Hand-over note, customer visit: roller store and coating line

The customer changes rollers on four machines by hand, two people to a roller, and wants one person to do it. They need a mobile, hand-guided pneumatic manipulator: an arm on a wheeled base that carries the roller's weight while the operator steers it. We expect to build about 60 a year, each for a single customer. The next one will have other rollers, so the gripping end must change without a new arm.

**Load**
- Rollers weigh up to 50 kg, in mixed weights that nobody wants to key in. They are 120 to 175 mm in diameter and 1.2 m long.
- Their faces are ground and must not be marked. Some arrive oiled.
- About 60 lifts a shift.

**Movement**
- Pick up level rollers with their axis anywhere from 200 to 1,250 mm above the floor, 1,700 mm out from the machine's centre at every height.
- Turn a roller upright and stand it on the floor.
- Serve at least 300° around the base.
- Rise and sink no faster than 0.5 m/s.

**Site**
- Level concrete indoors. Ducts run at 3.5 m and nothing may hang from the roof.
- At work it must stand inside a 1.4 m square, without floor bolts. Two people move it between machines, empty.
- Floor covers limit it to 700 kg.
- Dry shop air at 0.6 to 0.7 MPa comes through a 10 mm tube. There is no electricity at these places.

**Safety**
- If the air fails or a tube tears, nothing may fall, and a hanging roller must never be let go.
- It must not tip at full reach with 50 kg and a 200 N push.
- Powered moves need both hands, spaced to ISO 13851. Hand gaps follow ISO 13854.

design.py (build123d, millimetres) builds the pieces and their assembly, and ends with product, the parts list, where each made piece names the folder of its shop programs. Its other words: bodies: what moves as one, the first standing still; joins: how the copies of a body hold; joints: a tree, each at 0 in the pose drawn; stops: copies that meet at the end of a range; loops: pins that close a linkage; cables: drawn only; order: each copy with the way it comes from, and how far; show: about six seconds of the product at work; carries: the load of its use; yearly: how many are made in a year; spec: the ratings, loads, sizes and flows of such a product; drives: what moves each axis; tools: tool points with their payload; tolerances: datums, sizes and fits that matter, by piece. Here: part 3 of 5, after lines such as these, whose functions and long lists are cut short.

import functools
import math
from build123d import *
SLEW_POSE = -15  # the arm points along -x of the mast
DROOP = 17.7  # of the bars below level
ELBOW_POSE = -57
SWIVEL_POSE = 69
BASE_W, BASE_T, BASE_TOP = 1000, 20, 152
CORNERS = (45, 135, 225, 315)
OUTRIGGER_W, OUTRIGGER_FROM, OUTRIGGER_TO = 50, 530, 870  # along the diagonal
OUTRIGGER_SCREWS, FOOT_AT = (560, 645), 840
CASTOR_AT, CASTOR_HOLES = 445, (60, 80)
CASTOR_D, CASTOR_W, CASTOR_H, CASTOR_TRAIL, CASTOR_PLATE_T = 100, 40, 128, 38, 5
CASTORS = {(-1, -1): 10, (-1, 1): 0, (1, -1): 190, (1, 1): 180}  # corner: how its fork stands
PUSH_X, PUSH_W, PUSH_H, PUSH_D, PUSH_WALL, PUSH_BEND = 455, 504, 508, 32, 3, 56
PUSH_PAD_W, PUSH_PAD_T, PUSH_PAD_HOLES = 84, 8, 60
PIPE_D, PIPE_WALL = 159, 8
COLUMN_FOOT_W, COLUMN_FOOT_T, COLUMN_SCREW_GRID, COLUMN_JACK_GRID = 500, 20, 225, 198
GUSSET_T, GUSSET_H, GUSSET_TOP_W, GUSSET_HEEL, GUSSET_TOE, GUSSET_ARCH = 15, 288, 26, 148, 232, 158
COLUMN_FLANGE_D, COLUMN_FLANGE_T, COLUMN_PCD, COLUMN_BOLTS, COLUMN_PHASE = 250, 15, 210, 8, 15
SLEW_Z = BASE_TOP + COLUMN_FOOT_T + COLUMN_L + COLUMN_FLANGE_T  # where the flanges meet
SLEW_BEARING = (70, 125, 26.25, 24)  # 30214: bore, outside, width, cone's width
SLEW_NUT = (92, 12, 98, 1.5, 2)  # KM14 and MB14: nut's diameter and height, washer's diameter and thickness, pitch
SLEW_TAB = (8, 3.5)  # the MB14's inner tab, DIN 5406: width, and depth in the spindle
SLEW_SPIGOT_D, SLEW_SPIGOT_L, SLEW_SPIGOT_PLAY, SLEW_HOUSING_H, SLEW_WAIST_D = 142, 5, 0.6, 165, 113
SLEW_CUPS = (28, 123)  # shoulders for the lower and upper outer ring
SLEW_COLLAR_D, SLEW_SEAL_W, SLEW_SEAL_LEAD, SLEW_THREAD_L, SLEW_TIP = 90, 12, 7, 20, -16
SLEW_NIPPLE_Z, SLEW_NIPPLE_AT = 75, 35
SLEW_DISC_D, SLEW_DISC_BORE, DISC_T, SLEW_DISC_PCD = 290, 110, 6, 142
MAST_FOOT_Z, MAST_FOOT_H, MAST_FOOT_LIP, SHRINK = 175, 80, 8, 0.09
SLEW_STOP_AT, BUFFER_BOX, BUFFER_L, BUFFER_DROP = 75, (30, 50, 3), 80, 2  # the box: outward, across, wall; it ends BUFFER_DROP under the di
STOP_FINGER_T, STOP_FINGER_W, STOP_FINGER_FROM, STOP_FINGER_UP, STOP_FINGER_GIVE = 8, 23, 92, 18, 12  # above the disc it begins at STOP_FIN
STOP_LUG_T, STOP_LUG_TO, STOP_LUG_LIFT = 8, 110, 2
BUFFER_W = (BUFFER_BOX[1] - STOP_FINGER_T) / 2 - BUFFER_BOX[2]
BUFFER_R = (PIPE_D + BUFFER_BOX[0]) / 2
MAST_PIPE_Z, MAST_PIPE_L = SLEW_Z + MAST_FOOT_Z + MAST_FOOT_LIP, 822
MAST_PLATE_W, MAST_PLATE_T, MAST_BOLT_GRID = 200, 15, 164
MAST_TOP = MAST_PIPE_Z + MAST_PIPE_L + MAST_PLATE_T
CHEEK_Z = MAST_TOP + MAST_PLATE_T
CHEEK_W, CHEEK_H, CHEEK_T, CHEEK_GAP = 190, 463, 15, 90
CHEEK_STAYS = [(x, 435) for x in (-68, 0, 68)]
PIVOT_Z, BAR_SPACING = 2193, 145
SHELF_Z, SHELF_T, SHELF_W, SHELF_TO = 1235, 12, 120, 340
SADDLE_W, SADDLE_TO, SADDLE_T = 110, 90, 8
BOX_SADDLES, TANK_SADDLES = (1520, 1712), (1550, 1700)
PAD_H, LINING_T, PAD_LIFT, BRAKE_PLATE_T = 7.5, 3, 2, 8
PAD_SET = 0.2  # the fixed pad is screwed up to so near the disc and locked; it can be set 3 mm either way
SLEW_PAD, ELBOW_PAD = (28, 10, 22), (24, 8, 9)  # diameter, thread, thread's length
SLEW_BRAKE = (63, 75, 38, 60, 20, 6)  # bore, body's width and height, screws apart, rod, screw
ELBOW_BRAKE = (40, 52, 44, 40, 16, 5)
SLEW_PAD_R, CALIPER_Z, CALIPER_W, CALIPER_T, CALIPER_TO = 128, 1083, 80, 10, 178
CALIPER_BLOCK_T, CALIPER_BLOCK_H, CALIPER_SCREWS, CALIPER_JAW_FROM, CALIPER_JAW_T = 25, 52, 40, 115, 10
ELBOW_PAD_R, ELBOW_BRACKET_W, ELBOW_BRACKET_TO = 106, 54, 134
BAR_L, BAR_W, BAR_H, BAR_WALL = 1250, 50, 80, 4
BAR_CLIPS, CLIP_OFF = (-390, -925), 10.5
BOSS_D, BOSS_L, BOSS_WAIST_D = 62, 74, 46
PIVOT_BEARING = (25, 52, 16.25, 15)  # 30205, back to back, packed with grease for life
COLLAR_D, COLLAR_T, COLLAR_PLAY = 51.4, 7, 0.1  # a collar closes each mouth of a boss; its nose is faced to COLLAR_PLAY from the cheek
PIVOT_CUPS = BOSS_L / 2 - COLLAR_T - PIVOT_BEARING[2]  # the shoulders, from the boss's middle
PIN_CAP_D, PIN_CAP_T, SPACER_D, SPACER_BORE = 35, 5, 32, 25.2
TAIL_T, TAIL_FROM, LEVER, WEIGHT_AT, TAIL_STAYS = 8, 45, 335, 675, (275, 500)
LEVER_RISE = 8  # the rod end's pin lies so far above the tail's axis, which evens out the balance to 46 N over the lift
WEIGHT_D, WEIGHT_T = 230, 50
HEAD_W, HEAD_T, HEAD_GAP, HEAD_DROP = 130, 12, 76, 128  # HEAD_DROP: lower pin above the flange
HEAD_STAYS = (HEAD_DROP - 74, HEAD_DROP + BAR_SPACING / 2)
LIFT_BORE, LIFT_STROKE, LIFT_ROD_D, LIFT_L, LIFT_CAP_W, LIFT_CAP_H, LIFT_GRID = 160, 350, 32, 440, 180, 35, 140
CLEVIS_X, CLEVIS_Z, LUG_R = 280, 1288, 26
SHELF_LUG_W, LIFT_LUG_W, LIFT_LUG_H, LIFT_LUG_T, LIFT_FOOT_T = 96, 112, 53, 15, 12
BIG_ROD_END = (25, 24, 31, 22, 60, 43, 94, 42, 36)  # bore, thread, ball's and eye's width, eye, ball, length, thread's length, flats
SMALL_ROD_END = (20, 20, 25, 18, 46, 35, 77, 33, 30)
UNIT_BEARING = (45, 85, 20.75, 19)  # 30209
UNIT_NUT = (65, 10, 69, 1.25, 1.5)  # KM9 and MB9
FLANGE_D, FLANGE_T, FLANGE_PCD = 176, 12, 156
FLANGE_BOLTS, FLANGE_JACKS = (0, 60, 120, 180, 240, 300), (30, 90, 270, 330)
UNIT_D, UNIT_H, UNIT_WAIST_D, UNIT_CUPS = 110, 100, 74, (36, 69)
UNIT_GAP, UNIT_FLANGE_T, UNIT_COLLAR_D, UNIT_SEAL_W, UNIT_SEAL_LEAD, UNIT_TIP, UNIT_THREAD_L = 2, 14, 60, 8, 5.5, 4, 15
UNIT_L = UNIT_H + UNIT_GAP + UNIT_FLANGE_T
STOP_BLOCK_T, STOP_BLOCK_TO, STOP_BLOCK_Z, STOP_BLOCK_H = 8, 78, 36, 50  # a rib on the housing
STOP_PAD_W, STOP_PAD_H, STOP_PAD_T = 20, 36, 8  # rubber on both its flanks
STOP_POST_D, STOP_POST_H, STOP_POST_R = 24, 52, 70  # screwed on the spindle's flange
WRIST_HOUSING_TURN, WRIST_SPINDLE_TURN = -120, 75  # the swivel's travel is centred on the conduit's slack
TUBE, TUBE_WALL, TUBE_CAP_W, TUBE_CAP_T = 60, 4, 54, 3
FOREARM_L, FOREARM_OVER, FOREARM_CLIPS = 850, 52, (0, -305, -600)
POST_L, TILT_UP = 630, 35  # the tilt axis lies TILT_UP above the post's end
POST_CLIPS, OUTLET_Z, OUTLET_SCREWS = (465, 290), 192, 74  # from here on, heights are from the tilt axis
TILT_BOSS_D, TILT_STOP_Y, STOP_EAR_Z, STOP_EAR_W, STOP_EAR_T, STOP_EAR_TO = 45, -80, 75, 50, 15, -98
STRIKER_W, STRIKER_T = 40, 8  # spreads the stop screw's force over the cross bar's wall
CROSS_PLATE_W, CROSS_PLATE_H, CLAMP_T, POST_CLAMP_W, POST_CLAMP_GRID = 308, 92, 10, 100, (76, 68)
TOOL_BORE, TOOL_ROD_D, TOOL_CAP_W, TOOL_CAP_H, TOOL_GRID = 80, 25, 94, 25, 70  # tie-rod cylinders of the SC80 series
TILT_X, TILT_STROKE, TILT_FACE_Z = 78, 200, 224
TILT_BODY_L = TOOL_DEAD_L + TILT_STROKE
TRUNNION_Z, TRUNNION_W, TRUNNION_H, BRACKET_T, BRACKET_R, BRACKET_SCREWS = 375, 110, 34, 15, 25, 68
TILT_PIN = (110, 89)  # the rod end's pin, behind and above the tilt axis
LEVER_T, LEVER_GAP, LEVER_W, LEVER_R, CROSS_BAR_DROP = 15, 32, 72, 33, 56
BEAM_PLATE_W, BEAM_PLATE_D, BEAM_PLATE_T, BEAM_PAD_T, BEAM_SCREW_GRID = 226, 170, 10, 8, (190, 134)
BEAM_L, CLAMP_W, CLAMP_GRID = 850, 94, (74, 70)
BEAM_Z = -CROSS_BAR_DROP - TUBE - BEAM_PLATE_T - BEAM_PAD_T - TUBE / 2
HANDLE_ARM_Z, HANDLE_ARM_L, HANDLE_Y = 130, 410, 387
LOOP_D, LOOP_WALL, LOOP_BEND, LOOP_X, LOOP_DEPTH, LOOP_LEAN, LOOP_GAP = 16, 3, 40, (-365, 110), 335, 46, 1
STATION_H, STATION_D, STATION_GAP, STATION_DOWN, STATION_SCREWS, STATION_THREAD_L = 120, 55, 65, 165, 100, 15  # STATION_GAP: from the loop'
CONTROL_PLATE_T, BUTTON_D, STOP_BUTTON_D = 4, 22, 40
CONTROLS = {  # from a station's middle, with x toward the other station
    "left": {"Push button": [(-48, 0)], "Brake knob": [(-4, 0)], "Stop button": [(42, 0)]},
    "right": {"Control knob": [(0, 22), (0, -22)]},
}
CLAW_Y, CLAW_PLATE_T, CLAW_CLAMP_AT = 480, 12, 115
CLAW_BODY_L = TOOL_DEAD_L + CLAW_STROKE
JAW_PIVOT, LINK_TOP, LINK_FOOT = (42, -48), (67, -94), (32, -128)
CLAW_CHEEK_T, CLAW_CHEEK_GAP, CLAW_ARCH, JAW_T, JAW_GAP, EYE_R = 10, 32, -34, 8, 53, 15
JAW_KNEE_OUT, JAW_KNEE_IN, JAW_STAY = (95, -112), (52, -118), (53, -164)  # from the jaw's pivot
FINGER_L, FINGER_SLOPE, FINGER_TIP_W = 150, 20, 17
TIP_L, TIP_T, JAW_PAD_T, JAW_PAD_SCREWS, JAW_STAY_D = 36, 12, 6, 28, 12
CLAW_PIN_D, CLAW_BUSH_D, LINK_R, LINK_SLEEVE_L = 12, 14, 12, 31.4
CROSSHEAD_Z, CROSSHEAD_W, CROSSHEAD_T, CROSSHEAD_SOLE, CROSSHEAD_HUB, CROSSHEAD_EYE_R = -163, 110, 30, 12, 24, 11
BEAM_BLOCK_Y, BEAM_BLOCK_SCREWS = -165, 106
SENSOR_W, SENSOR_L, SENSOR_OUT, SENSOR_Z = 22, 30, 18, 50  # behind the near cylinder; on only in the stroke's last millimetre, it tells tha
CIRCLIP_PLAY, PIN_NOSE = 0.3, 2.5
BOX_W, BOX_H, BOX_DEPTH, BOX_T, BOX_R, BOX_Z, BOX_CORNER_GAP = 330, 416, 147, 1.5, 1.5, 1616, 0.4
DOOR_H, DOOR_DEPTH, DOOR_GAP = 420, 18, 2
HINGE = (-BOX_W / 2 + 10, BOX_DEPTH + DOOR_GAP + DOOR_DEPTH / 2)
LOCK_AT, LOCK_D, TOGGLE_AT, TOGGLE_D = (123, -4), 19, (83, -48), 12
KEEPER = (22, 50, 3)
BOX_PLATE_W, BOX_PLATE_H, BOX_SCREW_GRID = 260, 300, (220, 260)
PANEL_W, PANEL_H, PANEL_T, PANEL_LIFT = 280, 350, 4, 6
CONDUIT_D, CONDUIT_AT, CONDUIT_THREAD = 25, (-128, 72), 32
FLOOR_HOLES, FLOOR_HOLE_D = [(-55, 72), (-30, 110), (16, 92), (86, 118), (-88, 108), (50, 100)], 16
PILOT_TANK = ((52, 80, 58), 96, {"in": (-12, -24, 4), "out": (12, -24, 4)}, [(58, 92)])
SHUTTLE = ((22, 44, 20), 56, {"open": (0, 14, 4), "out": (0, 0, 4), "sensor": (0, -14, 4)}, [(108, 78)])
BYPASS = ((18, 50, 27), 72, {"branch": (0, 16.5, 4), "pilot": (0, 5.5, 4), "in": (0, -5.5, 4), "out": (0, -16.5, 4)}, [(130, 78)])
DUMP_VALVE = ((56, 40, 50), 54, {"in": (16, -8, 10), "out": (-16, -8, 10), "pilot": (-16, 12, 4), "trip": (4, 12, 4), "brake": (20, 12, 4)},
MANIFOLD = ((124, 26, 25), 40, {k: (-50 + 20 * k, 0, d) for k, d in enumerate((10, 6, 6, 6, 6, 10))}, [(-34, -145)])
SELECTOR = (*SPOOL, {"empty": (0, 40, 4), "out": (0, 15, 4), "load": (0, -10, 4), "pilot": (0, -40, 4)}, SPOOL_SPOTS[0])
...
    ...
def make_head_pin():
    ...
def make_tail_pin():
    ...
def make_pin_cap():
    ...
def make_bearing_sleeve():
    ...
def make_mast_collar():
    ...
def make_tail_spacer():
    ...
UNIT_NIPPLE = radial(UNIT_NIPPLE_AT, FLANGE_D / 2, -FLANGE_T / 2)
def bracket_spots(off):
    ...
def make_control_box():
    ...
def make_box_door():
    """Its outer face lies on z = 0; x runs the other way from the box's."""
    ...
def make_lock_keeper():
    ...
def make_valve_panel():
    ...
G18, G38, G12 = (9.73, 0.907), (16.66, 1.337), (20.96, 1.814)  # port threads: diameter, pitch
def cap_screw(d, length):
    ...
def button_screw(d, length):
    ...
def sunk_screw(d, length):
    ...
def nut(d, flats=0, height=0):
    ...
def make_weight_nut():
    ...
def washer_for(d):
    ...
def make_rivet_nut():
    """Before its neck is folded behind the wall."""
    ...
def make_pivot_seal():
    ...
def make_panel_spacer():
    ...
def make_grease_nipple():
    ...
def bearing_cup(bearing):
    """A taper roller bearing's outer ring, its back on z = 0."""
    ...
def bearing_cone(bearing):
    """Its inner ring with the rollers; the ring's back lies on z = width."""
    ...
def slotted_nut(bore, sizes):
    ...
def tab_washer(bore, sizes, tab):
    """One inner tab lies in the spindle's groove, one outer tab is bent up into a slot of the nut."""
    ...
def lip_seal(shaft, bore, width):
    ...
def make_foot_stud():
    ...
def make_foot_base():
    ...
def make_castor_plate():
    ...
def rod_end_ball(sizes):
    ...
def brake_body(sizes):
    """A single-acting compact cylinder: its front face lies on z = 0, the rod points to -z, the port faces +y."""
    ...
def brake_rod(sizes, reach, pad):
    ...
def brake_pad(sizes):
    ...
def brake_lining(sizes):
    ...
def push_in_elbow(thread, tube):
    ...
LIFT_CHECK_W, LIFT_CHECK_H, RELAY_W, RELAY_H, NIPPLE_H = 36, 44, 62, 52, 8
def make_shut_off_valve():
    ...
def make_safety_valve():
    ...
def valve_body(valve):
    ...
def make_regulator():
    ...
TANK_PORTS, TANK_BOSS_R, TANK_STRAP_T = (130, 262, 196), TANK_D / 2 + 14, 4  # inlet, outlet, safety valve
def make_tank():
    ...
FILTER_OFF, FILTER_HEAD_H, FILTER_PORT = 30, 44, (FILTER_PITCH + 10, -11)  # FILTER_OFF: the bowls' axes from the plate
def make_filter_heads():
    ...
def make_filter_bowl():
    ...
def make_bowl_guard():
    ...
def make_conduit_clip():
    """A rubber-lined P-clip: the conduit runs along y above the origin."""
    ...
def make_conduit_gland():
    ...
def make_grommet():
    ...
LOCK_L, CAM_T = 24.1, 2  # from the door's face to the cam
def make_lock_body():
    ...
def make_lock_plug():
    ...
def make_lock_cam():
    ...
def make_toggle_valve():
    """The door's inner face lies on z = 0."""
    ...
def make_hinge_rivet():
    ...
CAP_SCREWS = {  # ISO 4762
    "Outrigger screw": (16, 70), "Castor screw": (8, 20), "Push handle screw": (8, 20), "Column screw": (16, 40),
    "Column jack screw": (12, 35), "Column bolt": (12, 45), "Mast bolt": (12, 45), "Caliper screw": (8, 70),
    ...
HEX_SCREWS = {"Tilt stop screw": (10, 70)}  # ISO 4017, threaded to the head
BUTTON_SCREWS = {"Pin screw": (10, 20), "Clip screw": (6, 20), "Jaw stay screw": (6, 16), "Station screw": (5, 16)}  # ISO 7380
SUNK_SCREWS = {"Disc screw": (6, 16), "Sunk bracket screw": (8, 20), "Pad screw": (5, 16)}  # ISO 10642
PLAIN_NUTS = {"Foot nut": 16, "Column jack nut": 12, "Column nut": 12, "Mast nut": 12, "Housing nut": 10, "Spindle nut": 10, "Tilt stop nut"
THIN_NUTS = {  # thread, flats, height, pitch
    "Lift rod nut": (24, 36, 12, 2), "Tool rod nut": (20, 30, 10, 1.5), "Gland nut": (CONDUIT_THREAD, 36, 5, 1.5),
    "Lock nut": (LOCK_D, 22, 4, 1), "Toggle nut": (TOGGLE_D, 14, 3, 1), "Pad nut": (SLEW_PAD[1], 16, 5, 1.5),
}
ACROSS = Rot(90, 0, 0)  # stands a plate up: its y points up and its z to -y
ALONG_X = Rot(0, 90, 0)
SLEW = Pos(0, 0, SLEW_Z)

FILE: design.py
MAST = Rot(0, 0, SLEW_POSE)
CALIPER = MAST * Rot(0, 0, -90) * Pos(0, 0, CALIPER_Z)
SLEW_BRAKE_AT = CALIPER * Pos(SLEW_PAD_R, 0, CALIPER_T) * Rot(0, 0, 180)
BOX = MAST * Pos(0, -SADDLE_TO - SADDLE_T, BOX_Z) * ACROSS
PANEL = BOX * Pos(0, 0, BOX_T + PANEL_LIFT + PANEL_T)
DOOR = BOX * Pos(0, 0, BOX_DEPTH + DOOR_GAP + DOOR_DEPTH)
GLAND = BOX * Pos(CONDUIT_AT[0], -BOX_H / 2, CONDUIT_AT[1]) * ACROSS
LOCK, TOGGLE = DOOR * Pos(*LOCK_AT), DOOR * Pos(*TOGGLE_AT, -BOX_T)
TANK = MAST * Pos(0, TANK_Y, TANK_Z)
FILTER = MAST * Pos(FILTER_X, SADDLE_TO, FILTER_Z) * ACROSS
CLEVIS = MAST * Pos(CLEVIS_X, 0, CLEVIS_Z)
LIFT = CLEVIS * Rot(0, math.degrees(math.asin((tail_pin(DROOP)[0] - CLEVIS_X) / lift_length(DROOP))), 0)
LIFT_BARREL = LIFT * Pos(0, 0, LIFT_REAR)
UPPER, LOWER = (MAST * Pos(0, 0, z) * Rot(0, -DROOP, 0) for z in (PIVOT_Z, PIVOT_Z - BAR_SPACING))
TAIL_PIN, WEIGHT = UPPER * Pos(LEVER, 0, LEVER_RISE), UPPER * Pos(WEIGHT_AT, 0, 0)
MAST_PIVOTS = [UPPER, LOWER]
HEAD_PIVOTS = [pivot * Pos(-BAR_L, 0, 0) for pivot in MAST_PIVOTS]
HEAD = HEAD_PIVOTS[1] * Rot(0, DROOP, 0) * Pos(0, 0, -HEAD_DROP)
ELBOW = HEAD * Pos(0, 0, -FLANGE_T)
ELBOW_BRACKET = ELBOW * Rot(0, 0, -90) * Pos(0, 0, -STOP_BLOCK_Z)
ELBOW_BRAKE_AT = ELBOW_BRACKET * Pos(ELBOW_PAD_R, 0, -ELBOW_BRAKE[2])
ELBOW_SPINDLE = ELBOW * Rot(0, 0, ELBOW_POSE)
ROOT = ELBOW_SPINDLE * Pos(0, 0, -UNIT_L - DISC_T - FLANGE_T)
FOREARM = ROOT * Pos(0, 0, -TUBE / 2)
WRIST = FOREARM * Pos(-FOREARM_L, 0, -TUBE / 2 - FLANGE_T)
TIP = WRIST * Rot(0, 0, 180)
WRIST_SPINDLE = WRIST * Rot(0, 0, SWIVEL_POSE + WRIST_SPINDLE_TURN)
TOOL = WRIST * Rot(0, 0, SWIVEL_POSE) * Pos(0, 0, TILT_UP - UNIT_L - FLANGE_T - POST_L)  # on the tilt axis, +y to the operator
POST = TOOL * Rot(0, -90, 0)
OUTLET = POST * Pos(OUTLET_Z, 0, TUBE / 2) * Rot(0, 0, -90)
CROSS_PLATE = TOOL * Pos(0, TUBE / 2 + CLAMP_T, TRUNNION_Z) * ACROSS
HANDLE = TOOL * Pos(0, HANDLE_Y, HANDLE_ARM_Z + TUBE / 2)
LOOP = HANDLE * Pos(0, (CLAMP_W + LOOP_D) / 2, CLAMP_T - 1) * Rot(90 + LOOP_LEAN, 0, 0)
BEAM = TOOL * Pos(0, 0, BEAM_Z)
BEAM_MANIFOLD = BEAM * Pos(0, BEAM_BLOCK_Y, TUBE / 2)
SIDES = {"left": -1, "right": 1}
ENDS = {"near": 0, "far": 180}
TILT_CYLINDERS = {side: TOOL * Pos(sign * TILT_X, TILT_PIN[0], TILT_FACE_Z) for side, sign in SIDES.items()}
TILT_EYES = {side: frame * Pos(0, 0, TILT_PIN[1] - TILT_FACE_Z) for side, frame in TILT_CYLINDERS.items()}
TRUNNIONS = {side: frame * Pos(0, 0, TRUNNION_Z - TILT_FACE_Z) for side, frame in TILT_CYLINDERS.items()}
CLAWS = {end: BEAM * Rot(0, 0, turn) * Pos(0, -CLAW_Y, -TUBE / 2) for end, turn in ENDS.items()}
CLAW_CYLINDERS = {end: CLAWS[end] * Rot(0, 0, -90 - turn) for end, turn in ENDS.items()}
SENSOR = CLAW_CYLINDERS["near"] * Rot(0, 0, 135) * Pos(TOOL_GRID / math.sqrt(2), 0, SENSOR_Z)
JAWS = {(end, side): CLAWS[end] * Rot(0, 0, 90 - 90 * sign) for end in ENDS for side, sign in SIDES.items()}
CASTOR_FORKS = {f"castor {k}": Pos(i * CASTOR_AT, j * CASTOR_AT, BASE_TOP - BASE_T) * Rot(0, 0, turn) for k, ((i, j), turn) in enumerate(CASTORS.items(), 1)}
CASTOR_AXLE = Pos(-CASTOR_TRAIL, 0, CASTOR_D / 2 - CASTOR_H) * ACROSS
SLEW_DISC_Z = SLEW_Z + SLEW_HOUSING_H
SLEW_PAD_REACH = CALIPER_Z + CALIPER_T - (SLEW_DISC_Z + DISC_T + PAD_LIFT + PAD_H)
ELBOW_PAD_REACH = UNIT_L - STOP_BLOCK_Z - ELBOW_BRAKE[2] - PAD_LIFT - PAD_H


# Patterns of places


def each(*factors):
    """Every product of the factors in turn; a factor is a place or a list of places."""
    found = [Location()]
    for factor in factors:
        found = [a * b for a in found for b in (factor if isinstance(factor, list) else [factor])]
    return found


def up(z):
    return Pos(0, 0, z)


def on(spots, z=0):
    return [Pos(x, y, z) for x, y in spots]


def upright(*spots):
    return [Pos(x, 0, z) for x, z in spots]


def turns(*angles):
    return [Rot(0, 0, angle) for angle in angles]


def pair(gap, thickness):
    """Two upright plates with that gap between them."""
    return [Pos(0, y, 0) * ACROSS for y in (-gap / 2, gap / 2 + thickness)]


def faces(span):
    """The two ends of a span along y, each with its z outward."""
    return [Pos(0, -span / 2, 0) * ACROSS, Pos(0, span / 2, 0) * Rot(-90, 0, 0)]


def merged(*layouts):
    found = {}
    for layout in layouts:
        for name, places in layout.items():
            found[name] = found.get(name, []) + each(places)
    return found


def bolted(bolt, nut_name, places, grip):
    return {bolt: places, nut_name: each(places, up(-grip), FLIP)}


def pinned(pin, frames, span):
    return {pin: each(frames, ACROSS), "Pin cap": each(frames, faces(span)), "Pin screw": each(frames, faces(span + 2 * PIN_CAP_T))}


def clipped(pin, clip, frames, span):
    return {pin: each(frames, ACROSS), clip: each(frames, faces(span + 2 * CIRCLIP_PLAY))}


def stayed(name, screw, frames, span):
    return {name: each(frames, ACROSS), screw: each(frames, faces(span))}


def clamped(frame):
    """A plate and four screws that clamp a tube onto the tapped plate whose face is the frame."""
    return {"Clamp plate": frame * up(TUBE), "Clamp screw": each(frame, on(grid(*CLAMP_GRID), TUBE + CLAMP_T))}


def clips(frames):
    """Conduit clips on a tube's face: each frame has x along the tube and z outward."""
    places = each(frames, Pos(0, CLIP_OFF - CLIP_SCREW_OFF, RIVET_NUT_T), Rot(0, 0, 90))
    return {"Rivet nut": each(frames, Pos(0, CLIP_OFF, 0)), "Conduit clip": places, "Clip screw": each(places, Pos(CLIP_SCREW_OFF, 0, CLIP_LEG_T))}


def clips_under(frame, spots, height):
    return clips(each(frame, upright(*[(x, -height / 2) for x in spots]), Rot(0, 180, 0)))


def pivot_rings(frames):
    return each(frames, faces(2 * PIVOT_CUPS))


def pivot_cores(frames, collar):
    """What a pivot pin clamps between the cheeks."""
    collars = each(frames, faces(BOSS_L - 2 * COLLAR_T))
    return {"Pivot bearing cone": pivot_rings(frames), "Bearing sleeve": each(frames, ACROSS), collar: collars, "Pivot seal": each(collars, up(COLLAR_T / 2))}


def ports(frame, length):
    """The front and rear port of an 80 mm cylinder."""
    return each(frame, [Pos(0, TOOL_CAP_W / 2, z) for z in (TOOL_CAP_H / 2, length - TOOL_CAP_H / 2)], Rot(-90, 0, 0))


def brake_port(frame, sizes):
    return frame * Pos(0, sizes[1] / 2, sizes[2] - PORT_DOWN) * Rot(-90, 0, 0) * Rot(0, 0, -90)


SLEW_SEATS = [up(SLEW_CUPS[1]), up(SLEW_CUPS[0]) * FLIP]
UNIT_SEATS = [up(-UNIT_CUPS[0]), up(-UNIT_CUPS[1]) * FLIP]
BOLT_CIRCLE = on(polar(FLANGE_PCD / 2, *FLANGE_BOLTS))
FREE_BOLTS = BOLT_CIRCLE[:3] + BOLT_CIRCLE[4:]  # the forearm covers the fourth
JACK_CIRCLE = on(polar(FLANGE_PCD / 2, *FLANGE_JACKS))


def swivel_case(frame):
    rib = frame * Rot(0, 0, -90) * up(-STOP_BLOCK_Z)
    return {
        "Swivel housing": frame,
        "Swivel bearing cup": each(frame, UNIT_SEATS),
        "Swivel seal": frame * up(UNIT_SEAL_W - UNIT_H) * FLIP,
        "Grease nipple": frame * UNIT_NIPPLE,
        "Stop block": rib * Pos(UNIT_D / 2, STOP_BLOCK_T / 2, 0) * ACROSS,
        "Stop pad": each(rib, Pos(STOP_BLOCK_TO - STOP_PAD_W / 2, 0, STOP_PAD_H / 2 - STOP_BLOCK_H), faces(STOP_BLOCK_T)),
    }


def swivel_core(frame):
    washer, post = frame * UNIT_SEATS[0] * up(UNIT_BEARING[2]), frame * Pos(0, STOP_POST_R, -UNIT_H - UNIT_GAP)
    return {
        "Swivel spindle": frame,
        "Swivel bearing cone": each(frame, UNIT_SEATS),
        "Swivel tab washer": washer,
        "Swivel lock nut": washer * up(UNIT_NUT[3]),
        "Stop post": post,
        "Stop post screw": post * up(STOP_POST_H),
    }


# What each body carries


def base_layout():
    under, foot_top = BASE_TOP - BASE_T, BASE_TOP + COLUMN_FOOT_T
    feet, disc = each(turns(*CORNERS), Pos(FOOT_AT, 0, 0)), SLEW * up(SLEW_HOUSING_H)
    buffers = disc * Rot(0, 0, SLEW_STOP_AT) * Pos(BUFFER_R, 0, -BUFFER_DROP)
    jacks, corners = on(grid(2 * COLUMN_JACK_GRID, 2 * COLUMN_JACK_GRID)), [(i * CASTOR_AT, j * CASTOR_AT) for i, j in CASTORS]
    return merged({
        "Base plate": up(under),
        "Castor plate": on(corners, under),
        "Castor screw": each(on(CASTOR_SCREWS, under - CASTOR_PLATE_T), FLIP),
        "Outrigger": each(turns(*CORNERS), up(BASE_TOP + OUTRIGGER_W / 2)),
        "Outrigger washer": on(OUTRIGGER_SPOTS, BASE_TOP + OUTRIGGER_W),
        "Outrigger screw": on(OUTRIGGER_SPOTS, BASE_TOP + OUTRIGGER_W + WASHERS[16][2]),
        "Foot stud": feet,
        "Foot base": feet,
        "Foot nut": each(feet, up(BASE_TOP), FLIP),
        "Push handle pad": on([(PUSH_X, side * PUSH_W / 2) for side in (-1, 1)], BASE_TOP),
        "Push handle": Pos(PUSH_X, 0, BASE_TOP + PUSH_PAD_T),
        "Push handle screw": on(PUSH_SCREWS, BASE_TOP + PUSH_PAD_T),
        "Column foot": up(BASE_TOP),
        "Column pipe": up(foot_top),
        "Column gusset": each(turns(*CORNERS), Pos(0, GUSSET_T / 2, foot_top), ACROSS),
        "Column flange": SLEW * up(-COLUMN_FLANGE_T),
        "Slew flange": SLEW,
        "Column screw": on(COLUMN_SCREWS, foot_top),
        "Column jack screw": each(jacks, up(BASE_TOP + CAP_SCREWS["Column jack screw"][1])),
        "Column jack nut": each(jacks, up(foot_top)),
        "Slew housing": SLEW,
        "Slew bearing cup": each(SLEW, SLEW_SEATS),
        "Slew seal": disc * up(-SLEW_SEAL_W),
        "Grease nipple": SLEW * radial(SLEW_NIPPLE_AT, PIPE_D / 2, SLEW_NIPPLE_Z),
        "Slew disc": disc,
        "Disc screw": each(disc, on(DISC_SCREWS, DISC_T)),
        "Buffer box": buffers * ALONG_X,
        "Slew buffer": each(buffers, on([(0, side * (STOP_FINGER_T + BUFFER_W) / 2) for side in (-1, 1)])),
        "Stop finger": disc * Rot(0, 0, SLEW_STOP_AT) * Pos(0, STOP_FINGER_T / 2, DISC_T) * ACROSS,
    }, bolted("Column bolt", "Column nut", each(SLEW, on(COLUMN_BOLT_SPOTS, COLUMN_FLANGE_T)), 2 * COLUMN_FLANGE_T))


def mast_layout():
    washer, jaw = MAST * SLEW * SLEW_SEATS[1] * up(SLEW_BEARING[2]), CALIPER * up(-CALIPER_BLOCK_H)
    _, _, brake_h, brake_grid, _, _ = SLEW_BRAKE
    fixed_pad = CALIPER * Pos(SLEW_PAD_R, 0, SLEW_DISC_Z - PAD_SET - PAD_H - CALIPER_Z) * FLIP
    bowls = each(FILTER, on([(side * FILTER_PITCH / 2, -FILTER_HEAD_H / 2) for side in (-1, 1)], FILTER_OFF), Rot(-90, 0, 0))
    tank_ports = [TANK * radial(0, TANK_BOSS_R, z) for z in TANK_PORTS]
    saddles = [Rot(0, 0, turn) * up(z - SADDLE_T / 2) for turn, heights in ((-90, BOX_SADDLES), (90, TANK_SADDLES)) for z in heights]
    return merged(
        {
            "Slew spindle": MAST * SLEW,
            "Slew bearing cone": each(MAST, SLEW, SLEW_SEATS),
            "Slew tab washer": washer,
            "Slew lock nut": washer * up(SLEW_NUT[3]),
            "Mast foot": MAST * SLEW * up(MAST_FOOT_Z),
            "Mast pipe": MAST * up(MAST_PIPE_Z),
            "Mast plate": each(MAST, [up(MAST_TOP - MAST_PLATE_T), up(MAST_TOP)]),
            "Mast cheek": each(MAST, up(CHEEK_Z), pair(CHEEK_GAP, CHEEK_T)),
            "Shelf": MAST * up(SHELF_Z),
            "Shelf gusset": MAST * Pos(0, SHELF_T / 2, SHELF_Z) * ACROSS,
            "Shelf lug": each(CLEVIS, pair(HEAD_GAP, HEAD_T)),
            "Saddle": each(MAST, saddles),
            "Box plate": BOX * up(-SADDLE_T),
            "Tank plate": MAST * Pos(0, SADDLE_TO + SADDLE_T, TANK_PLATE_Z) * ACROSS,
            "Caliper plate": CALIPER,
            "Stop lug": CALIPER * Pos(PIPE_D / 2, STOP_LUG_T / 2, 0) * ACROSS,
            "Caliper block": jaw,
            "Caliper jaw": jaw * up(-CALIPER_JAW_T),
            "Caliper screw": each(jaw, on(CALIPER_SPOTS, -CALIPER_JAW_T), FLIP),
            "Slew pad": fixed_pad,
            "Slew lining": fixed_pad,
            "Pad nut": jaw * Pos(SLEW_PAD_R, 0, -CALIPER_JAW_T) * FLIP,
            "Slew brake body": SLEW_BRAKE_AT,
            "Slew brake screw": each(SLEW_BRAKE_AT, on(grid(brake_grid, brake_grid), brake_h)),
            "Brake fitting": brake_port(SLEW_BRAKE_AT, SLEW_BRAKE),
            "Air tank": TANK,
            "Tank screw": each(MAST, Pos(0, SADDLE_TO + SADDLE_T + TANK_STRAP_T, TANK_PLATE_Z), Rot(-90, 0, 0), on(grid(*TANK_SCREW_GRID))),
            "Shut-off valve": tank_ports[0],
            "Tank fitting": tank_ports[1] * Rot(0, 0, -90),
            "Safety valve": tank_ports[2],
            "Filter heads": FILTER,
            "Filter bowl": bowls,
            "Bowl guard": bowls,
            "Filter screw": each(FILTER, on(FILTER_SCREWS, VALVE_FOOT_T)),
        },
        bolted("Mast bolt", "Mast nut", each(MAST, on(grid(MAST_BOLT_GRID, MAST_BOLT_GRID), CHEEK_Z)), 2 * MAST_PLATE_T),
        stayed("Mast stay", "Stay screw", each(MAST, up(CHEEK_Z), upright(*CHEEK_STAYS)), CHEEK_GAP + 2 * CHEEK_T),
        pinned("Mast pin", MAST_PIVOTS, CHEEK_GAP + 2 * CHEEK_T),
        pivot_cores(MAST_PIVOTS, "Mast collar"),
        pinned("Head pin", CLEVIS, HEAD_GAP + 2 * HEAD_T),
    )

def box_layout():
    screws = grid(*BOX_SCREW_GRID)
    return {
        "Control box": BOX,
        "Lock keeper": BOX * Pos(BOX_W / 2 - BOX_T - KEEPER[0] / 2, LOCK_AT[1], BOX_DEPTH - KEEPER[2] - 1),
        "Panel spacer": each(BOX, on(screws, BOX_T)),
        "Valve panel": PANEL * up(-PANEL_T),
        "Box screw": each(PANEL, on(screws)),
        **{name: each(PANEL, on(valve[3])) for name, valve in VALVES.items()},
        "Valve screw": each(PANEL, on(VALVE_SCREWS, VALVE_FOOT_T)),
        "Conduit gland": GLAND,
        "Gland nut": GLAND * up(-BOX_T) * FLIP,
        "Grommet": [BOX * Pos(x, BOX_T - BOX_H / 2, z) * ACROSS for x, z in FLOOR_HOLES],
        "Hinge rivet": each(BOX, upright(HINGE), faces(DOOR_H)),
    }


def door_layout():
    return {
        "Box door": DOOR * Rot(0, 180, 0),
        "Lock body": LOCK,
        "Lock nut": LOCK * up(-BOX_T) * FLIP,
        "Toggle valve": TOGGLE,
        "Toggle nut": TOGGLE * up(BOX_T),
    }


def lock_layout():
    cam = LOCK * up(-LOCK_L)
    return {"Lock plug": LOCK, "Lock cam": cam, "Cam screw": cam * up(-CAM_T) * FLIP}


def bar_layout(name, frame):
    pivots = each(frame, upright((0, 0), (-BAR_L, 0)))
    return {name: frame, "Bar boss": each(pivots, ACROSS), "Pivot bearing cup": pivot_rings(pivots)}


def tail_layout():
    span = BAR_W + 2 * TAIL_T
    stack = span + 4 * WEIGHT_T
    return merged(
        {
            "Tail plate": each(UPPER, pair(BAR_W, TAIL_T)),
            "Lift rod end ball": TAIL_PIN * ACROSS,
            "Tail spacer": each(TAIL_PIN, faces(BIG_ROD_END[2])),
            "Weight": each(WEIGHT, [ACROSS * up(-WEIGHT_T / 2)] + faces(span) + faces(span + 2 * WEIGHT_T)),
        },
        bolted("Weight bolt", "Weight nut", WEIGHT * faces(stack)[0], stack),
        pinned("Tail pin", TAIL_PIN, span),
        stayed("Tail stay", "Tail stay screw", each(UPPER, upright(*[(x, 0) for x in TAIL_STAYS])), span),
    )


def lift_barrel_layout():
    front, rear = (LIFT_BARREL * Pos(0, LIFT_CAP_W / 2, z) * Rot(-90, 0, 0) for z in (LIFT_L - LIFT_CAP_H / 2, LIFT_CAP_H / 2))
    return {
        "Lift foot": LIFT * up(LIFT_LUG_H),
        "Lift lug": each(LIFT, Rot(0, 180, 0), pair(LIFT_LUG_GAP, LIFT_LUG_T)),
        "Flanged bush": each(LIFT, faces(LIFT_LUG_GAP + 2 * LIFT_LUG_T)),
        "Lift barrel": LIFT_BARREL,
        "Lift foot screw": each(LIFT, on(grid(LIFT_GRID, LIFT_GRID), LIFT_LUG_H), FLIP),
        "Lift check valve": front,
        "Relay valve": front * up(LIFT_CHECK_H),
        "Silencer": rear,
    }


def lift_rod_layout():
    eye = LIFT_BARREL * up(LIFT_EYE)
    return {"Lift rod": LIFT_BARREL, "Lift rod end": eye, "Lift rod nut": eye * up(-BIG_ROD_END[6]) * FLIP}


def head_layout():
    _, _, _, brake_grid, _, _ = ELBOW_BRAKE
    return merged(
        {
            "Head flange": ELBOW,
            "Head cheek": each(HEAD, pair(HEAD_GAP, HEAD_T)),
            "Head front": HEAD * Pos(-HEAD_W / 2, 0, 0) * Plane.YZ.location,
            "Elbow brake plate": ELBOW_BRACKET,
            "Elbow brake body": ELBOW_BRAKE_AT,
            "Elbow brake screw": each(ELBOW_BRAKE_AT, on(grid(brake_grid, brake_grid)), FLIP),
            "Brake fitting": brake_port(ELBOW_BRAKE_AT, ELBOW_BRAKE),
        },
        stayed("Head stay", "Stay screw", each(HEAD, [up(z) for z in HEAD_STAYS]), HEAD_GAP + 2 * HEAD_T),
        pinned("Head pin", HEAD_PIVOTS, HEAD_GAP + 2 * HEAD_T),
        pivot_cores(HEAD_PIVOTS, "Head collar"),
        swivel_case(ELBOW),
        bolted("Housing bolt", "Housing nut", each(HEAD, BOLT_CIRCLE[1:]), 2 * FLANGE_T),
    )


def forearm_layout():
    jack = CAP_SCREWS["Flange jack screw"][1]
    stack = FLANGE_T + DISC_T + UNIT_FLANGE_T
    return merged(
        swivel_core(ELBOW_SPINDLE),
        {
            "Elbow disc": ROOT * up(FLANGE_T),
            "Root flange": ROOT,
            "Forearm": FOREARM,
            "Tube cap": [FOREARM * Pos(FOREARM_OVER, 0, 0) * ALONG_X, FOREARM * Pos(-FOREARM_L - FOREARM_OVER, 0, 0) * Rot(0, -90, 0)],
            "Tip flange": TIP,
            "Root screw": ROOT * BOLT_CIRCLE[3] * up(stack),
            "Washer": TIP * BOLT_CIRCLE[3] * up(-FLANGE_T) * FLIP,
            "Tip screw": TIP * BOLT_CIRCLE[3] * up(-FLANGE_T - WASHER_T) * FLIP,
            "Flange jack screw": each(ROOT, JACK_CIRCLE, up(FLANGE_T - jack), FLIP) + each(TIP, JACK_CIRCLE, up(jack)),
            "Flange jack nut": each(ROOT, JACK_CIRCLE, FLIP) + each(TIP, JACK_CIRCLE, up(FLANGE_T)),
        },
        bolted("Elbow bolt", "Spindle nut", each(ROOT, FREE_BOLTS, FLIP), stack),
        swivel_case(WRIST * Rot(0, 0, WRIST_HOUSING_TURN)),
        bolted("Housing bolt", "Housing nut", each(TIP, FREE_BOLTS, up(FLANGE_T)), 2 * FLANGE_T),
        clips_under(FOREARM, FOREARM_CLIPS, TUBE),
    )


def post_layout():
    flange, arm = WRIST_SPINDLE * up(-UNIT_L - FLANGE_T), TOOL * Pos(0, TUBE / 2, HANDLE_ARM_Z)
    stop, clamp = TOOL * Pos(0, TILT_STOP_Y, 0), CROSS_PLATE * up(CLAMP_T + TUBE)
    trunnions = each(list(TRUNNIONS.values()), Rot(0, 0, 90))
    return merged(
        swivel_core(WRIST_SPINDLE),
        {
            "Post flange": flange,
            "Post": POST,
            "Tilt boss": TOOL * ALONG_X,
            "Handle arm": arm * Rot(0, 0, 90),
            "Tube cap": [TOOL * up(-TILT_UP) * FLIP, arm * Pos(0, HANDLE_ARM_L, 0) * Rot(-90, 0, 0)],
            "Flanged bush": each(TOOL, Rot(0, 0, 90), faces(TILT_BOSS_L)) + each(trunnions, faces(2 * BRACKET_OFF - BRACKET_T), FLIP),
            "Stop ear": TOOL * up(STOP_EAR_Z),
            "Tilt stop screw": stop * up(TUBE / 2 + STRIKER_T + HEX_SCREWS["Tilt stop screw"][1]),
            "Tilt stop nut": stop * up(STOP_EAR_Z + STOP_EAR_T),
            "Cross plate": CROSS_PLATE,
            "Thrust pin": CROSS_PLATE,
            "Trunnion bracket": each(list(TRUNNIONS.values()), [Pos(x - BRACKET_T / 2, 0, 0) for x in (BRACKET_OFF, -BRACKET_OFF)], ALONG_X),
            "Bracket screw": each(CROSS_PLATE, on(bracket_spots(BRACKET_OFF), CLAMP_T)),
            "Sunk bracket screw": each(CROSS_PLATE, on(bracket_spots(-BRACKET_OFF), CLAMP_T)),
            "Post clamp": clamp,
            "Post clamp screw": each(clamp, on(grid(*POST_CLAMP_GRID), CLAMP_T)),
            "Tube outlet": OUTLET,
            "Block screw": each(OUTLET, on([(-CLIP_OFF, side * OUTLET_SCREWS / 2) for side in (-1, 1)], VALVE_FOOT_T)),
        },
        bolted("Post bolt", "Spindle nut", each(flange, BOLT_CIRCLE, FLIP), FLANGE_T + UNIT_FLANGE_T),
        clips(each(POST, upright(*[(x, TUBE / 2) for x in POST_CLIPS]))),
    )


def handle_layout():
    found = [clamped(HANDLE * FLIP), {"Handle foot": HANDLE, "Handle loop": LOOP}]
    for side, x, turn in zip(SIDES, LOOP_X, (180, 0)):
        plate = LOOP * Pos(x, -STATION_DOWN, 0) * Rot(0, 180, 0) * up(LOOP_D / 2) * Rot(0, 0, turn)
        face = plate * Pos(STATION_X[side], 0, 0)
        found.append({
            f"{side.title()} control plate": plate,
            f"{side.title()} station": face,
            **{name: each(face, on(spots)) for name, spots in CONTROLS[side].items()},
            "Station screw": each(face, on([(0, end * STATION_SCREWS / 2) for end in (-1, 1)], CONTROL_PLATE_T)),
        })
        if side == "left":
            found.append({"Button collar": each(face, on(CONTROLS[side]["Push button"], CONTROL_PLATE_T))})
    return merged(*found)


def tilt_barrel_layout(side):
    frame = TILT_CYLINDERS[side] * Rot(0, 0, 180)  # its ports face the front
    return {"Tilt cylinder caps": frame, "Tilt cylinder barrel": frame, "Tilt trunnion": frame, "Port check valve": each(ports(frame, TILT_BODY_L), Rot(0, 0, 90))}


def tilt_rod_layout(side):
    eye = TILT_EYES[side]
    return {"Tilt rod": TILT_CYLINDERS[side], "Tilt rod end": eye * Rot(0, 0, 90) * FLIP, "Tool rod nut": eye * up(SMALL_ROD_END[6])}


def tilt_frame_layout():
    sideways, eyes = TOOL * Rot(0, 0, 90), each(list(TILT_EYES.values()), Rot(0, 0, 90))
    return merged(
        {
            "Cross bar": TOOL * up(-CROSS_BAR_DROP - TUBE / 2),
            "Striker": TOOL * Pos(0, -TUBE / 2, -CROSS_BAR_DROP - TUBE / 2) * ACROSS,
            "Inner lever": each(sideways, pair(LEVER_INNER_GAP, LEVER_T)),
            "Outer lever": each(sideways, pair(LEVER_OUTER_GAP, LEVER_T)),
            "Beam plate": BEAM * up(TUBE / 2 + BEAM_PAD_T),
            "Beam pad": BEAM * up(TUBE / 2),
            "Washer": each(BEAM, on(grid(*BEAM_SCREW_GRID), TUBE / 2), FLIP),
            "Beam screw": each(BEAM, on(grid(*BEAM_SCREW_GRID), TUBE / 2 - WASHER_T), FLIP),
            "Tilt rod end ball": each(eyes, ACROSS),
            "Tilt spacer": each(eyes, faces(SMALL_ROD_END[2])),
            "Beam": BEAM * Rot(0, 0, 90),
            "Tube cap": each(BEAM, faces(BEAM_L)),
            "Beam manifold": BEAM_MANIFOLD,
            "Block screw": each(BEAM_MANIFOLD, on([(0, side * BEAM_BLOCK_SCREWS / 2) for side in (-1, 1)], VALVE_FOOT_T)),
        },
        pinned("Tilt shaft", sideways, LEVER_OUTER_GAP + 2 * LEVER_T),
        clipped("Tilt pin", "Tilt circlip", eyes, LEVER_GAP + 2 * LEVER_T),
    )


def claw_layout(end):
    frame, cylinder = CLAWS[end], CLAW_CYLINDERS[end]
    return merged(clamped(frame * Pos(0, CLAW_CLAMP_AT, 0)), {
        "Claw plate": frame * up(-CLAW_PLATE_T),
        "Claw cheek": each(frame, pair(CLAW_CHEEK_GAP, CLAW_CHEEK_T)),
        "Claw bush": each([JAWS[end, side] for side in SIDES], upright(JAW_PIVOT), faces(CLAW_CHEEK_GAP)),
        "Claw cylinder caps": cylinder,
        "Claw cylinder barrel": cylinder,
        "Claw cylinder screw": each(frame, on(grid(TOOL_GRID, TOOL_GRID), -CLAW_PLATE_T), FLIP),
        "Port check valve": each(ports(cylinder, CLAW_BODY_L), Rot(0, 0, 180 - ENDS[end])),  # the tubes come along the beam
    })


def claw_rod_layout(end):
    frame = CLAWS[end]
    return merged(
        {"Claw rod": CLAW_CYLINDERS[end], "Crosshead": frame * ACROSS, "Sole pad": frame * up(CROSSHEAD_Z)},
        {"Tool rod nut": frame * up(CROSSHEAD_Z + CROSSHEAD_HUB) * Rot(0, 0, 30)},
        clipped("Link pin", "Claw circlip", each([JAWS[end, side] for side in SIDES], upright(LINK_FOOT)), CLAW_CHEEK_GAP + 2 * CLAW_CHEEK_T),
    )


def jaw_layout(frame):
    (pivot,), span = each(frame, upright(JAW_PIVOT)), JAW_GAP + 2 * JAW_T
    (tip,) = each(pivot, upright(JAW_TIP), Rot(0, FINGER_SLOPE - 90, 0), Pos(TIP_L / 2, 0, 0))
    return merged(
        {
            "Jaw plate": each(pivot, pair(JAW_GAP, JAW_T)),
            "Jaw tip": tip * up(-TIP_T),
            "Jaw pad": tip,
            "Finger strip": each(tip, on([(TIP_L / 2, side * (JAW_GAP + JAW_T) / 2) for side in (-1, 1)])),
            "Pad screw": each(tip, on([(0, side * JAW_PAD_SCREWS / 2) for side in (-1, 1)], JAW_PAD_T)),
            "Link sleeve": each(pivot, upright(JAW_LINK), ACROSS, up(-LINK_SLEEVE_L / 2)),
        },
        stayed("Jaw stay", "Jaw stay screw", each(pivot, upright(JAW_STAY)), span),
        clipped("Jaw pin", "Claw circlip", each(pivot, upright((0, 0), JAW_LINK)), span),
    )


def link_layout(frame):
    rise = math.degrees(math.atan2(LINK_TOP[1] - LINK_FOOT[1], LINK_TOP[0] - LINK_FOOT[0]))
    return {
        "Claw link": each(frame, upright(LINK_FOOT), Rot(0, -rise, 0), pair(CLAW_CHEEK_GAP, CLAW_CHEEK_T)),
        "Claw bush": each(frame, upright(LINK_FOOT, LINK_TOP), faces(CLAW_CHEEK_GAP)),
    }


# body, or body/part of it: {piece: places}
LAYOUT = {
    "base": base_layout(),
    "mast": mast_layout(),
    "mast/box": box_layout(),
    "door": door_layout(),
    "lock": lock_layout(),
    "slew brake": {"Slew brake rod": SLEW_BRAKE_AT, **dict.fromkeys(("Slew pad", "Slew lining"), SLEW_BRAKE_AT * up(-SLEW_PAD_REACH))},
    "upper bar": merged(bar_layout("Upper bar", UPPER), tail_layout()),
    "lower bar": merged(bar_layout("Lower bar", LOWER), clips_under(LOWER, BAR_CLIPS, BAR_H)),
    "lift barrel": lift_barrel_layout(),
    "lift rod": lift_rod_layout(),
    "head": head_layout(),
    "elbow brake": {"Elbow brake rod": ELBOW_BRAKE_AT, **dict.fromkeys(("Elbow pad", "Elbow lining"), ELBOW_BRAKE_AT * up(-ELBOW_PAD_REACH))},
    "forearm": forearm_layout(),
    "post": post_layout(),
    "post/handle": handle_layout(),
    **{f"{side} tilt barrel": tilt_barrel_layout(side) for side in SIDES},
    **{f"{side} tilt rod": tilt_rod_layout(side) for side in SIDES},
    "tilt frame": tilt_frame_layout(),
    **{f"tilt frame/{end}": claw_layout(end) for end in ENDS},
    **{f"{end} claw rod": claw_rod_layout(end) for end in ENDS},
    "tilt frame/sensor": {"Claw sensor": SENSOR},
    **{f"{end} {side} jaw": jaw_layout(frame) for (end, side), frame in JAWS.items()},
    **{f"{end} {side} link": link_layout(frame) for (end, side), frame in JAWS.items()},
    **{f"{name} fork": {"Castor fork": frame} for name, frame in CASTOR_FORKS.items()},
    **{f"{name} wheel": {"Castor wheel": frame * CASTOR_AXLE} for name, frame in CASTOR_FORKS.items()},
}


def numbered(layout):
    """Numbers the copies: the places of each piece, the place of each copy, and the copies of each piece in each part."""
    places, place_of, copies = {}, {}, {}
    for part, pieces in layout.items():
        for name, spots in merged(pieces).items():
            for spot in spots:
                places.setdefault(name, []).append(spot)
                copy = f"{name}-{len(places[name])}"
                place_of[copy] = spot
                copies.setdefault((part, name), []).append(copy)
    return places, place_of, copies


PLACES, PLACE_OF, COPIES = numbered(LAYOUT)

if __name__ == "__main__":
    assembly = Compound(children=[
        *[place * make_base_plate() for place in PLACES["Base plate"]],  # Base plate
        *[place * make_castor_plate() for place in PLACES["Castor plate"]],  # Castor plate
        *[place * cap_screw(*CAP_SCREWS["Castor screw"]) for place in PLACES["Castor screw"]],  # Castor screw
        *[place * make_outrigger() for place in PLACES["Outrigger"]],  # Outrigger
        *[place * washer_for(16) for place in PLACES["Outrigger washer"]],  # Outrigger washer
        *[place * cap_screw(*CAP_SCREWS["Outrigger screw"]) for place in PLACES["Outrigger screw"]],  # Outrigger screw
        *[place * make_foot_stud() for place in PLACES["Foot stud"]],  # Foot stud
        *[place * make_foot_base() for place in PLACES["Foot base"]],  # Foot base
        *[place * nut(PLAIN_NUTS["Foot nut"]) for place in PLACES["Foot nut"]],  # Foot nut
        *[place * make_push_handle_pad() for place in PLACES["Push handle pad"]],  # Push handle pad
        *[place * make_push_handle() for place in PLACES["Push handle"]],  # Push handle
        *[place * cap_screw(*CAP_SCREWS["Push handle screw"]) for place in PLACES["Push handle screw"]],  # Push handle screw
        *[place * make_column_foot() for place in PLACES["Column foot"]],  # Column foot
        *[place * make_column_pipe() for place in PLACES["Column pipe"]],  # Column pipe
        *[place * make_column_gusset() for place in PLACES["Column gusset"]],  # Column gusset
        *[place * make_column_flange() for place in PLACES["Column flange"]],  # Column flange
        *[place * make_slew_flange() for place in PLACES["Slew flange"]],  # Slew flange
        *[place * cap_screw(*CAP_SCREWS["Column screw"]) for place in PLACES["Column screw"]],  # Column screw
        *[place * cap_screw(*CAP_SCREWS["Column jack screw"]) for place in PLACES["Column jack screw"]],  # Column jack screw
        *[place * nut(PLAIN_NUTS["Column jack nut"]) for place in PLACES["Column jack nut"]],  # Column jack nut
        *[place * make_slew_housing() for place in PLACES["Slew housing"]],  # Slew housing
        *[place * bearing_cup(SLEW_BEARING) for place in PLACES["Slew bearing cup"]],  # Slew bearing cup
        *[place * lip_seal(SLEW_COLLAR_D, SLEW_BEARING[1], SLEW_SEAL_W) for place in PLACES["Slew seal"]],  # Slew seal
        *[place * make_grease_nipple() for place in PLACES["Grease nipple"]],  # Grease nipple
        *[place * make_slew_disc() for place in PLACES["Slew disc"]],  # Slew disc
        *[place * sunk_screw(*SUNK_SCREWS["Disc screw"]) for place in PLACES["Disc screw"]],  # Disc screw
        *[place * make_buffer_box() for place in PLACES["Buffer box"]],  # Buffer box
        *[place * make_slew_buffer() for place in PLACES["Slew buffer"]],  # Slew buffer
        *[place * make_stop_finger() for place in PLACES["Stop finger"]],  # Stop finger
        *[place * cap_screw(*CAP_SCREWS["Column bolt"]) for place in PLACES["Column bolt"]],  # Column bolt
        *[place * nut(PLAIN_NUTS["Column nut"]) for place in PLACES["Column nut"]],  # Column nut
        *[place * make_slew_spindle() for place in PLACES["Slew spindle"]],  # Slew spindle
        *[place * bearing_cone(SLEW_BEARING) for place in PLACES["Slew bearing cone"]],  # Slew bearing cone
        *[place * tab_washer(SLEW_BEARING[0], SLEW_NUT, SLEW_TAB) for place in PLACES["Slew tab washer"]],  # Slew tab washer
        *[place * slotted_nut(SLEW_BEARING[0], SLEW_NUT) for place in PLACES["Slew lock nut"]],  # Slew lock nut
        *[place * make_mast_foot() for place in PLACES["Mast foot"]],  # Mast foot
        *[place * make_mast_pipe() for place in PLACES["Mast pipe"]],  # Mast pipe
        *[place * make_mast_plate() for place in PLACES["Mast plate"]],  # Mast plate
        *[place * make_mast_cheek() for place in PLACES["Mast cheek"]],  # Mast cheek
        *[place * make_shelf() for place in PLACES["Shelf"]],  # Shelf
        *[place * make_shelf_gusset() for place in PLACES["Shelf gusset"]],  # Shelf gusset
        *[place * make_shelf_lug() for place in PLACES["Shelf lug"]],  # Shelf lug
        *[place * make_saddle() for place in PLACES["Saddle"]],  # Saddle
        *[place * make_box_plate() for place in PLACES["Box plate"]],  # Box plate
        *[place * make_tank_plate() for place in PLACES["Tank plate"]],  # Tank plate
        *[place * make_caliper_plate() for place in PLACES["Caliper plate"]],  # Caliper plate
        *[place * make_stop_lug() for place in PLACES["Stop lug"]],  # Stop lug
        *[place * make_caliper_block() for place in PLACES["Caliper block"]],  # Caliper block
        *[place * make_caliper_jaw() for place in PLACES["Caliper jaw"]],  # Caliper jaw
        *[place * cap_screw(*CAP_SCREWS["Caliper screw"]) for place in PLACES["Caliper screw"]],  # Caliper screw
        *[place * brake_pad(SLEW_PAD) for place in PLACES["Slew pad"]],  # Slew pad
        *[place * brake_lining(SLEW_PAD) for place in PLACES["Slew lining"]],  # Slew lining
        *[place * nut(*THIN_NUTS["Pad nut"][:3]) for place in PLACES["Pad nut"]],  # Pad nut
        *[place * brake_body(SLEW_BRAKE) for place in PLACES["Slew brake body"]],  # Slew brake body
        *[place * cap_screw(*CAP_SCREWS["Slew brake screw"]) for place in PLACES["Slew brake screw"]],  # Slew brake screw
        *[place * push_in_elbow(G18, 4) for place in PLACES["Brake fitting"]],  # Brake fitting
        *[place * make_tank() for place in PLACES["Air tank"]],  # Air tank
        *[place * cap_screw(*CAP_SCREWS["Tank screw"]) for place in PLACES["Tank screw"]],  # Tank screw
        *[place * make_shut_off_valve() for place in PLACES["Shut-off valve"]],  # Shut-off valve
        *[place * push_in_elbow(G12, 10) for place in PLACES["Tank fitting"]],  # Tank fitting
        *[place * make_safety_valve() for place in PLACES["Safety valve"]],  # Safety valve
        *[place * make_filter_heads() for place in PLACES["Filter heads"]],  # Filter heads
        *[place * make_filter_bowl() for place in PLACES["Filter bowl"]],  # Filter bowl
        *[place * make_bowl_guard() for place in PLACES["Bowl guard"]],  # Bowl guard
        *[place * cap_screw(*CAP_SCREWS["Filter screw"]) for place in PLACES["Filter screw"]],  # Filter screw
        *[place * cap_screw(*CAP_SCREWS["Mast bolt"]) for place in PLACES["Mast bolt"]],  # Mast bolt
        *[place * nut(PLAIN_NUTS["Mast nut"]) for place in PLACES["Mast nut"]],  # Mast nut
        *[place * make_mast_stay() for place in PLACES["Mast stay"]],  # Mast stay
        *[place * cap_screw(*CAP_SCREWS["Stay screw"]) for place in PLACES["Stay screw"]],  # Stay screw
        *[place * make_mast_pin() for place in PLACES["Mast pin"]],  # Mast pin
        *[place * make_pin_cap() for place in PLACES["Pin cap"]],  # Pin cap
        *[place * button_screw(*BUTTON_SCREWS["Pin screw"]) for place in PLACES["Pin screw"]],  # Pin screw
        *[place * bearing_cone(PIVOT_BEARING) for place in PLACES["Pivot bearing cone"]],  # Pivot bearing cone
        *[place * make_bearing_sleeve() for place in PLACES["Bearing sleeve"]],  # Bearing sleeve
        *[place * make_mast_collar() for place in PLACES["Mast collar"]],  # Mast collar
        *[place * make_pivot_seal() for place in PLACES["Pivot seal"]],  # Pivot seal
        *[place * make_head_pin() for place in PLACES["Head pin"]],  # Head pin
        *[place * make_control_box() for place in PLACES["Control box"]],  # Control box
        *[place * make_lock_keeper() for place in PLACES["Lock keeper"]],  # Lock keeper
        *[place * make_panel_spacer() for place in PLACES["Panel spacer"]],  # Panel spacer
        *[place * make_valve_panel() for place in PLACES["Valve panel"]],  # Valve panel
        *[place * cap_screw(*CAP_SCREWS["Box screw"]) for place in PLACES["Box screw"]],  # Box screw
        *[place * make_regulator() for place in PLACES["Precision regulator"]],  # Precision regulator
        *[place * valve_body(PILOT_TANK) for place in PLACES["Pilot tank"]],  # Pilot tank
        *[place * valve_body(SHUTTLE) for place in PLACES["Shuttle valve"]],  # Shuttle valve
        *[place * valve_body(DUMP_VALVE) for place in PLACES["Dump valve"]],  # Dump valve
        *[place * valve_body(LIFT_VALVE) for place in PLACES["Lift valve"]],  # Lift valve
        *[place * valve_body(DELAY) for place in PLACES["Delay valve"]],  # Delay valve
        *[place * valve_body(TRIP_VALVE) for place in PLACES["Trip valve"]],  # Trip valve
        *[place * valve_body(BRAKE_VALVE) for place in PLACES["Brake valve"]],  # Brake valve
        *[place * valve_body(SELECTOR) for place in PLACES["Selector valve"]],  # Selector valve
        *[place * valve_body(CLAW_VALVE) for place in PLACES["Claw valve"]],  # Claw valve
        *[place * valve_body(INTERLOCK) for place in PLACES["Interlock valve"]],  # Interlock valve
        *[place * valve_body(BYPASS) for place in PLACES["Bypass valve"]],  # Bypass valve
        *[place * valve_body(TILT_VALVE) for place in PLACES["Tilt valve"]],  # Tilt valve
        *[place * valve_body(MANIFOLD) for place in PLACES["Manifold"]],  # Manifold
        *[place * cap_screw(*CAP_SCREWS["Valve screw"]) for place in PLACES["Valve screw"]],  # Valve screw
        *[place * make_conduit_gland() for place in PLACES["Conduit gland"]],  # Conduit gland
        *[place * nut(*THIN_NUTS["Gland nut"][:3]) for place in PLACES["Gland nut"]],  # Gland nut
        *[place * make_grommet() for place in PLACES["Grommet"]],  # Grommet
        *[place * make_hinge_rivet() for place in PLACES["Hinge rivet"]],  # Hinge rivet
        *[place * make_box_door() for place in PLACES["Box door"]],  # Box door
        *[place * make_lock_body() for place in PLACES["Lock body"]],  # Lock body
        *[place * nut(*THIN_NUTS["Lock nut"][:3]) for place in PLACES["Lock nut"]],  # Lock nut
        *[place * make_toggle_valve() for place in PLACES["Toggle valve"]],  # Toggle valve
        *[place * nut(*THIN_NUTS["Toggle nut"][:3]) for place in PLACES["Toggle nut"]],  # Toggle nut
        *[place * make_lock_plug() for place in PLACES["Lock plug"]],  # Lock plug
        *[place * make_lock_cam() for place in PLACES["Lock cam"]],  # Lock cam
        *[place * cap_screw(*CAP_SCREWS["Cam screw"]) for place in PLACES["Cam screw"]],  # Cam screw
        *[place * brake_rod(SLEW_BRAKE, SLEW_PAD_REACH, SLEW_PAD) for place in PLACES["Slew brake rod"]],  # Slew brake rod
        *[place * make_upper_bar() for place in PLACES["Upper bar"]],  # Upper bar
        *[place * make_bar_boss() for place in PLACES["Bar boss"]],  # Bar boss
        *[place * bearing_cup(PIVOT_BEARING) for place in PLACES["Pivot bearing cup"]],  # Pivot bearing cup
        *[place * make_tail_plate() for place in PLACES["Tail plate"]],  # Tail plate
        *[place * rod_end_ball(BIG_ROD_END) for place in PLACES["Lift rod end ball"]],  # Lift rod end ball
        *[place * make_tail_spacer() for place in PLACES["Tail spacer"]],  # Tail spacer
        *[place * make_weight() for place in PLACES["Weight"]],  # Weight
        *[place * cap_screw(*CAP_SCREWS["Weight bolt"]) for place in PLACES["Weight bolt"]],  # Weight bolt
        *[place * make_weight_nut() for place in PLACES["Weight nut"]],  # Weight nut
        *[place * make_tail_pin() for place in PLACES["Tail pin"]],  # Tail pin

        *[place * make_tail_stay() for place in PLACES["Tail stay"]],  # Tail stay
        *[place * cap_screw(*CAP_SCREWS["Tail stay screw"]) for place in PLACES["Tail stay screw"]],  # Tail stay screw
        *[place * make_lower_bar() for place in PLACES["Lower bar"]],  # Lower bar
        *[place * make_rivet_nut() for place in PLACES["Rivet nut"]],  # Rivet nut
        *[place * make_conduit_clip() for place in PLACES["Conduit clip"]],  # Conduit clip
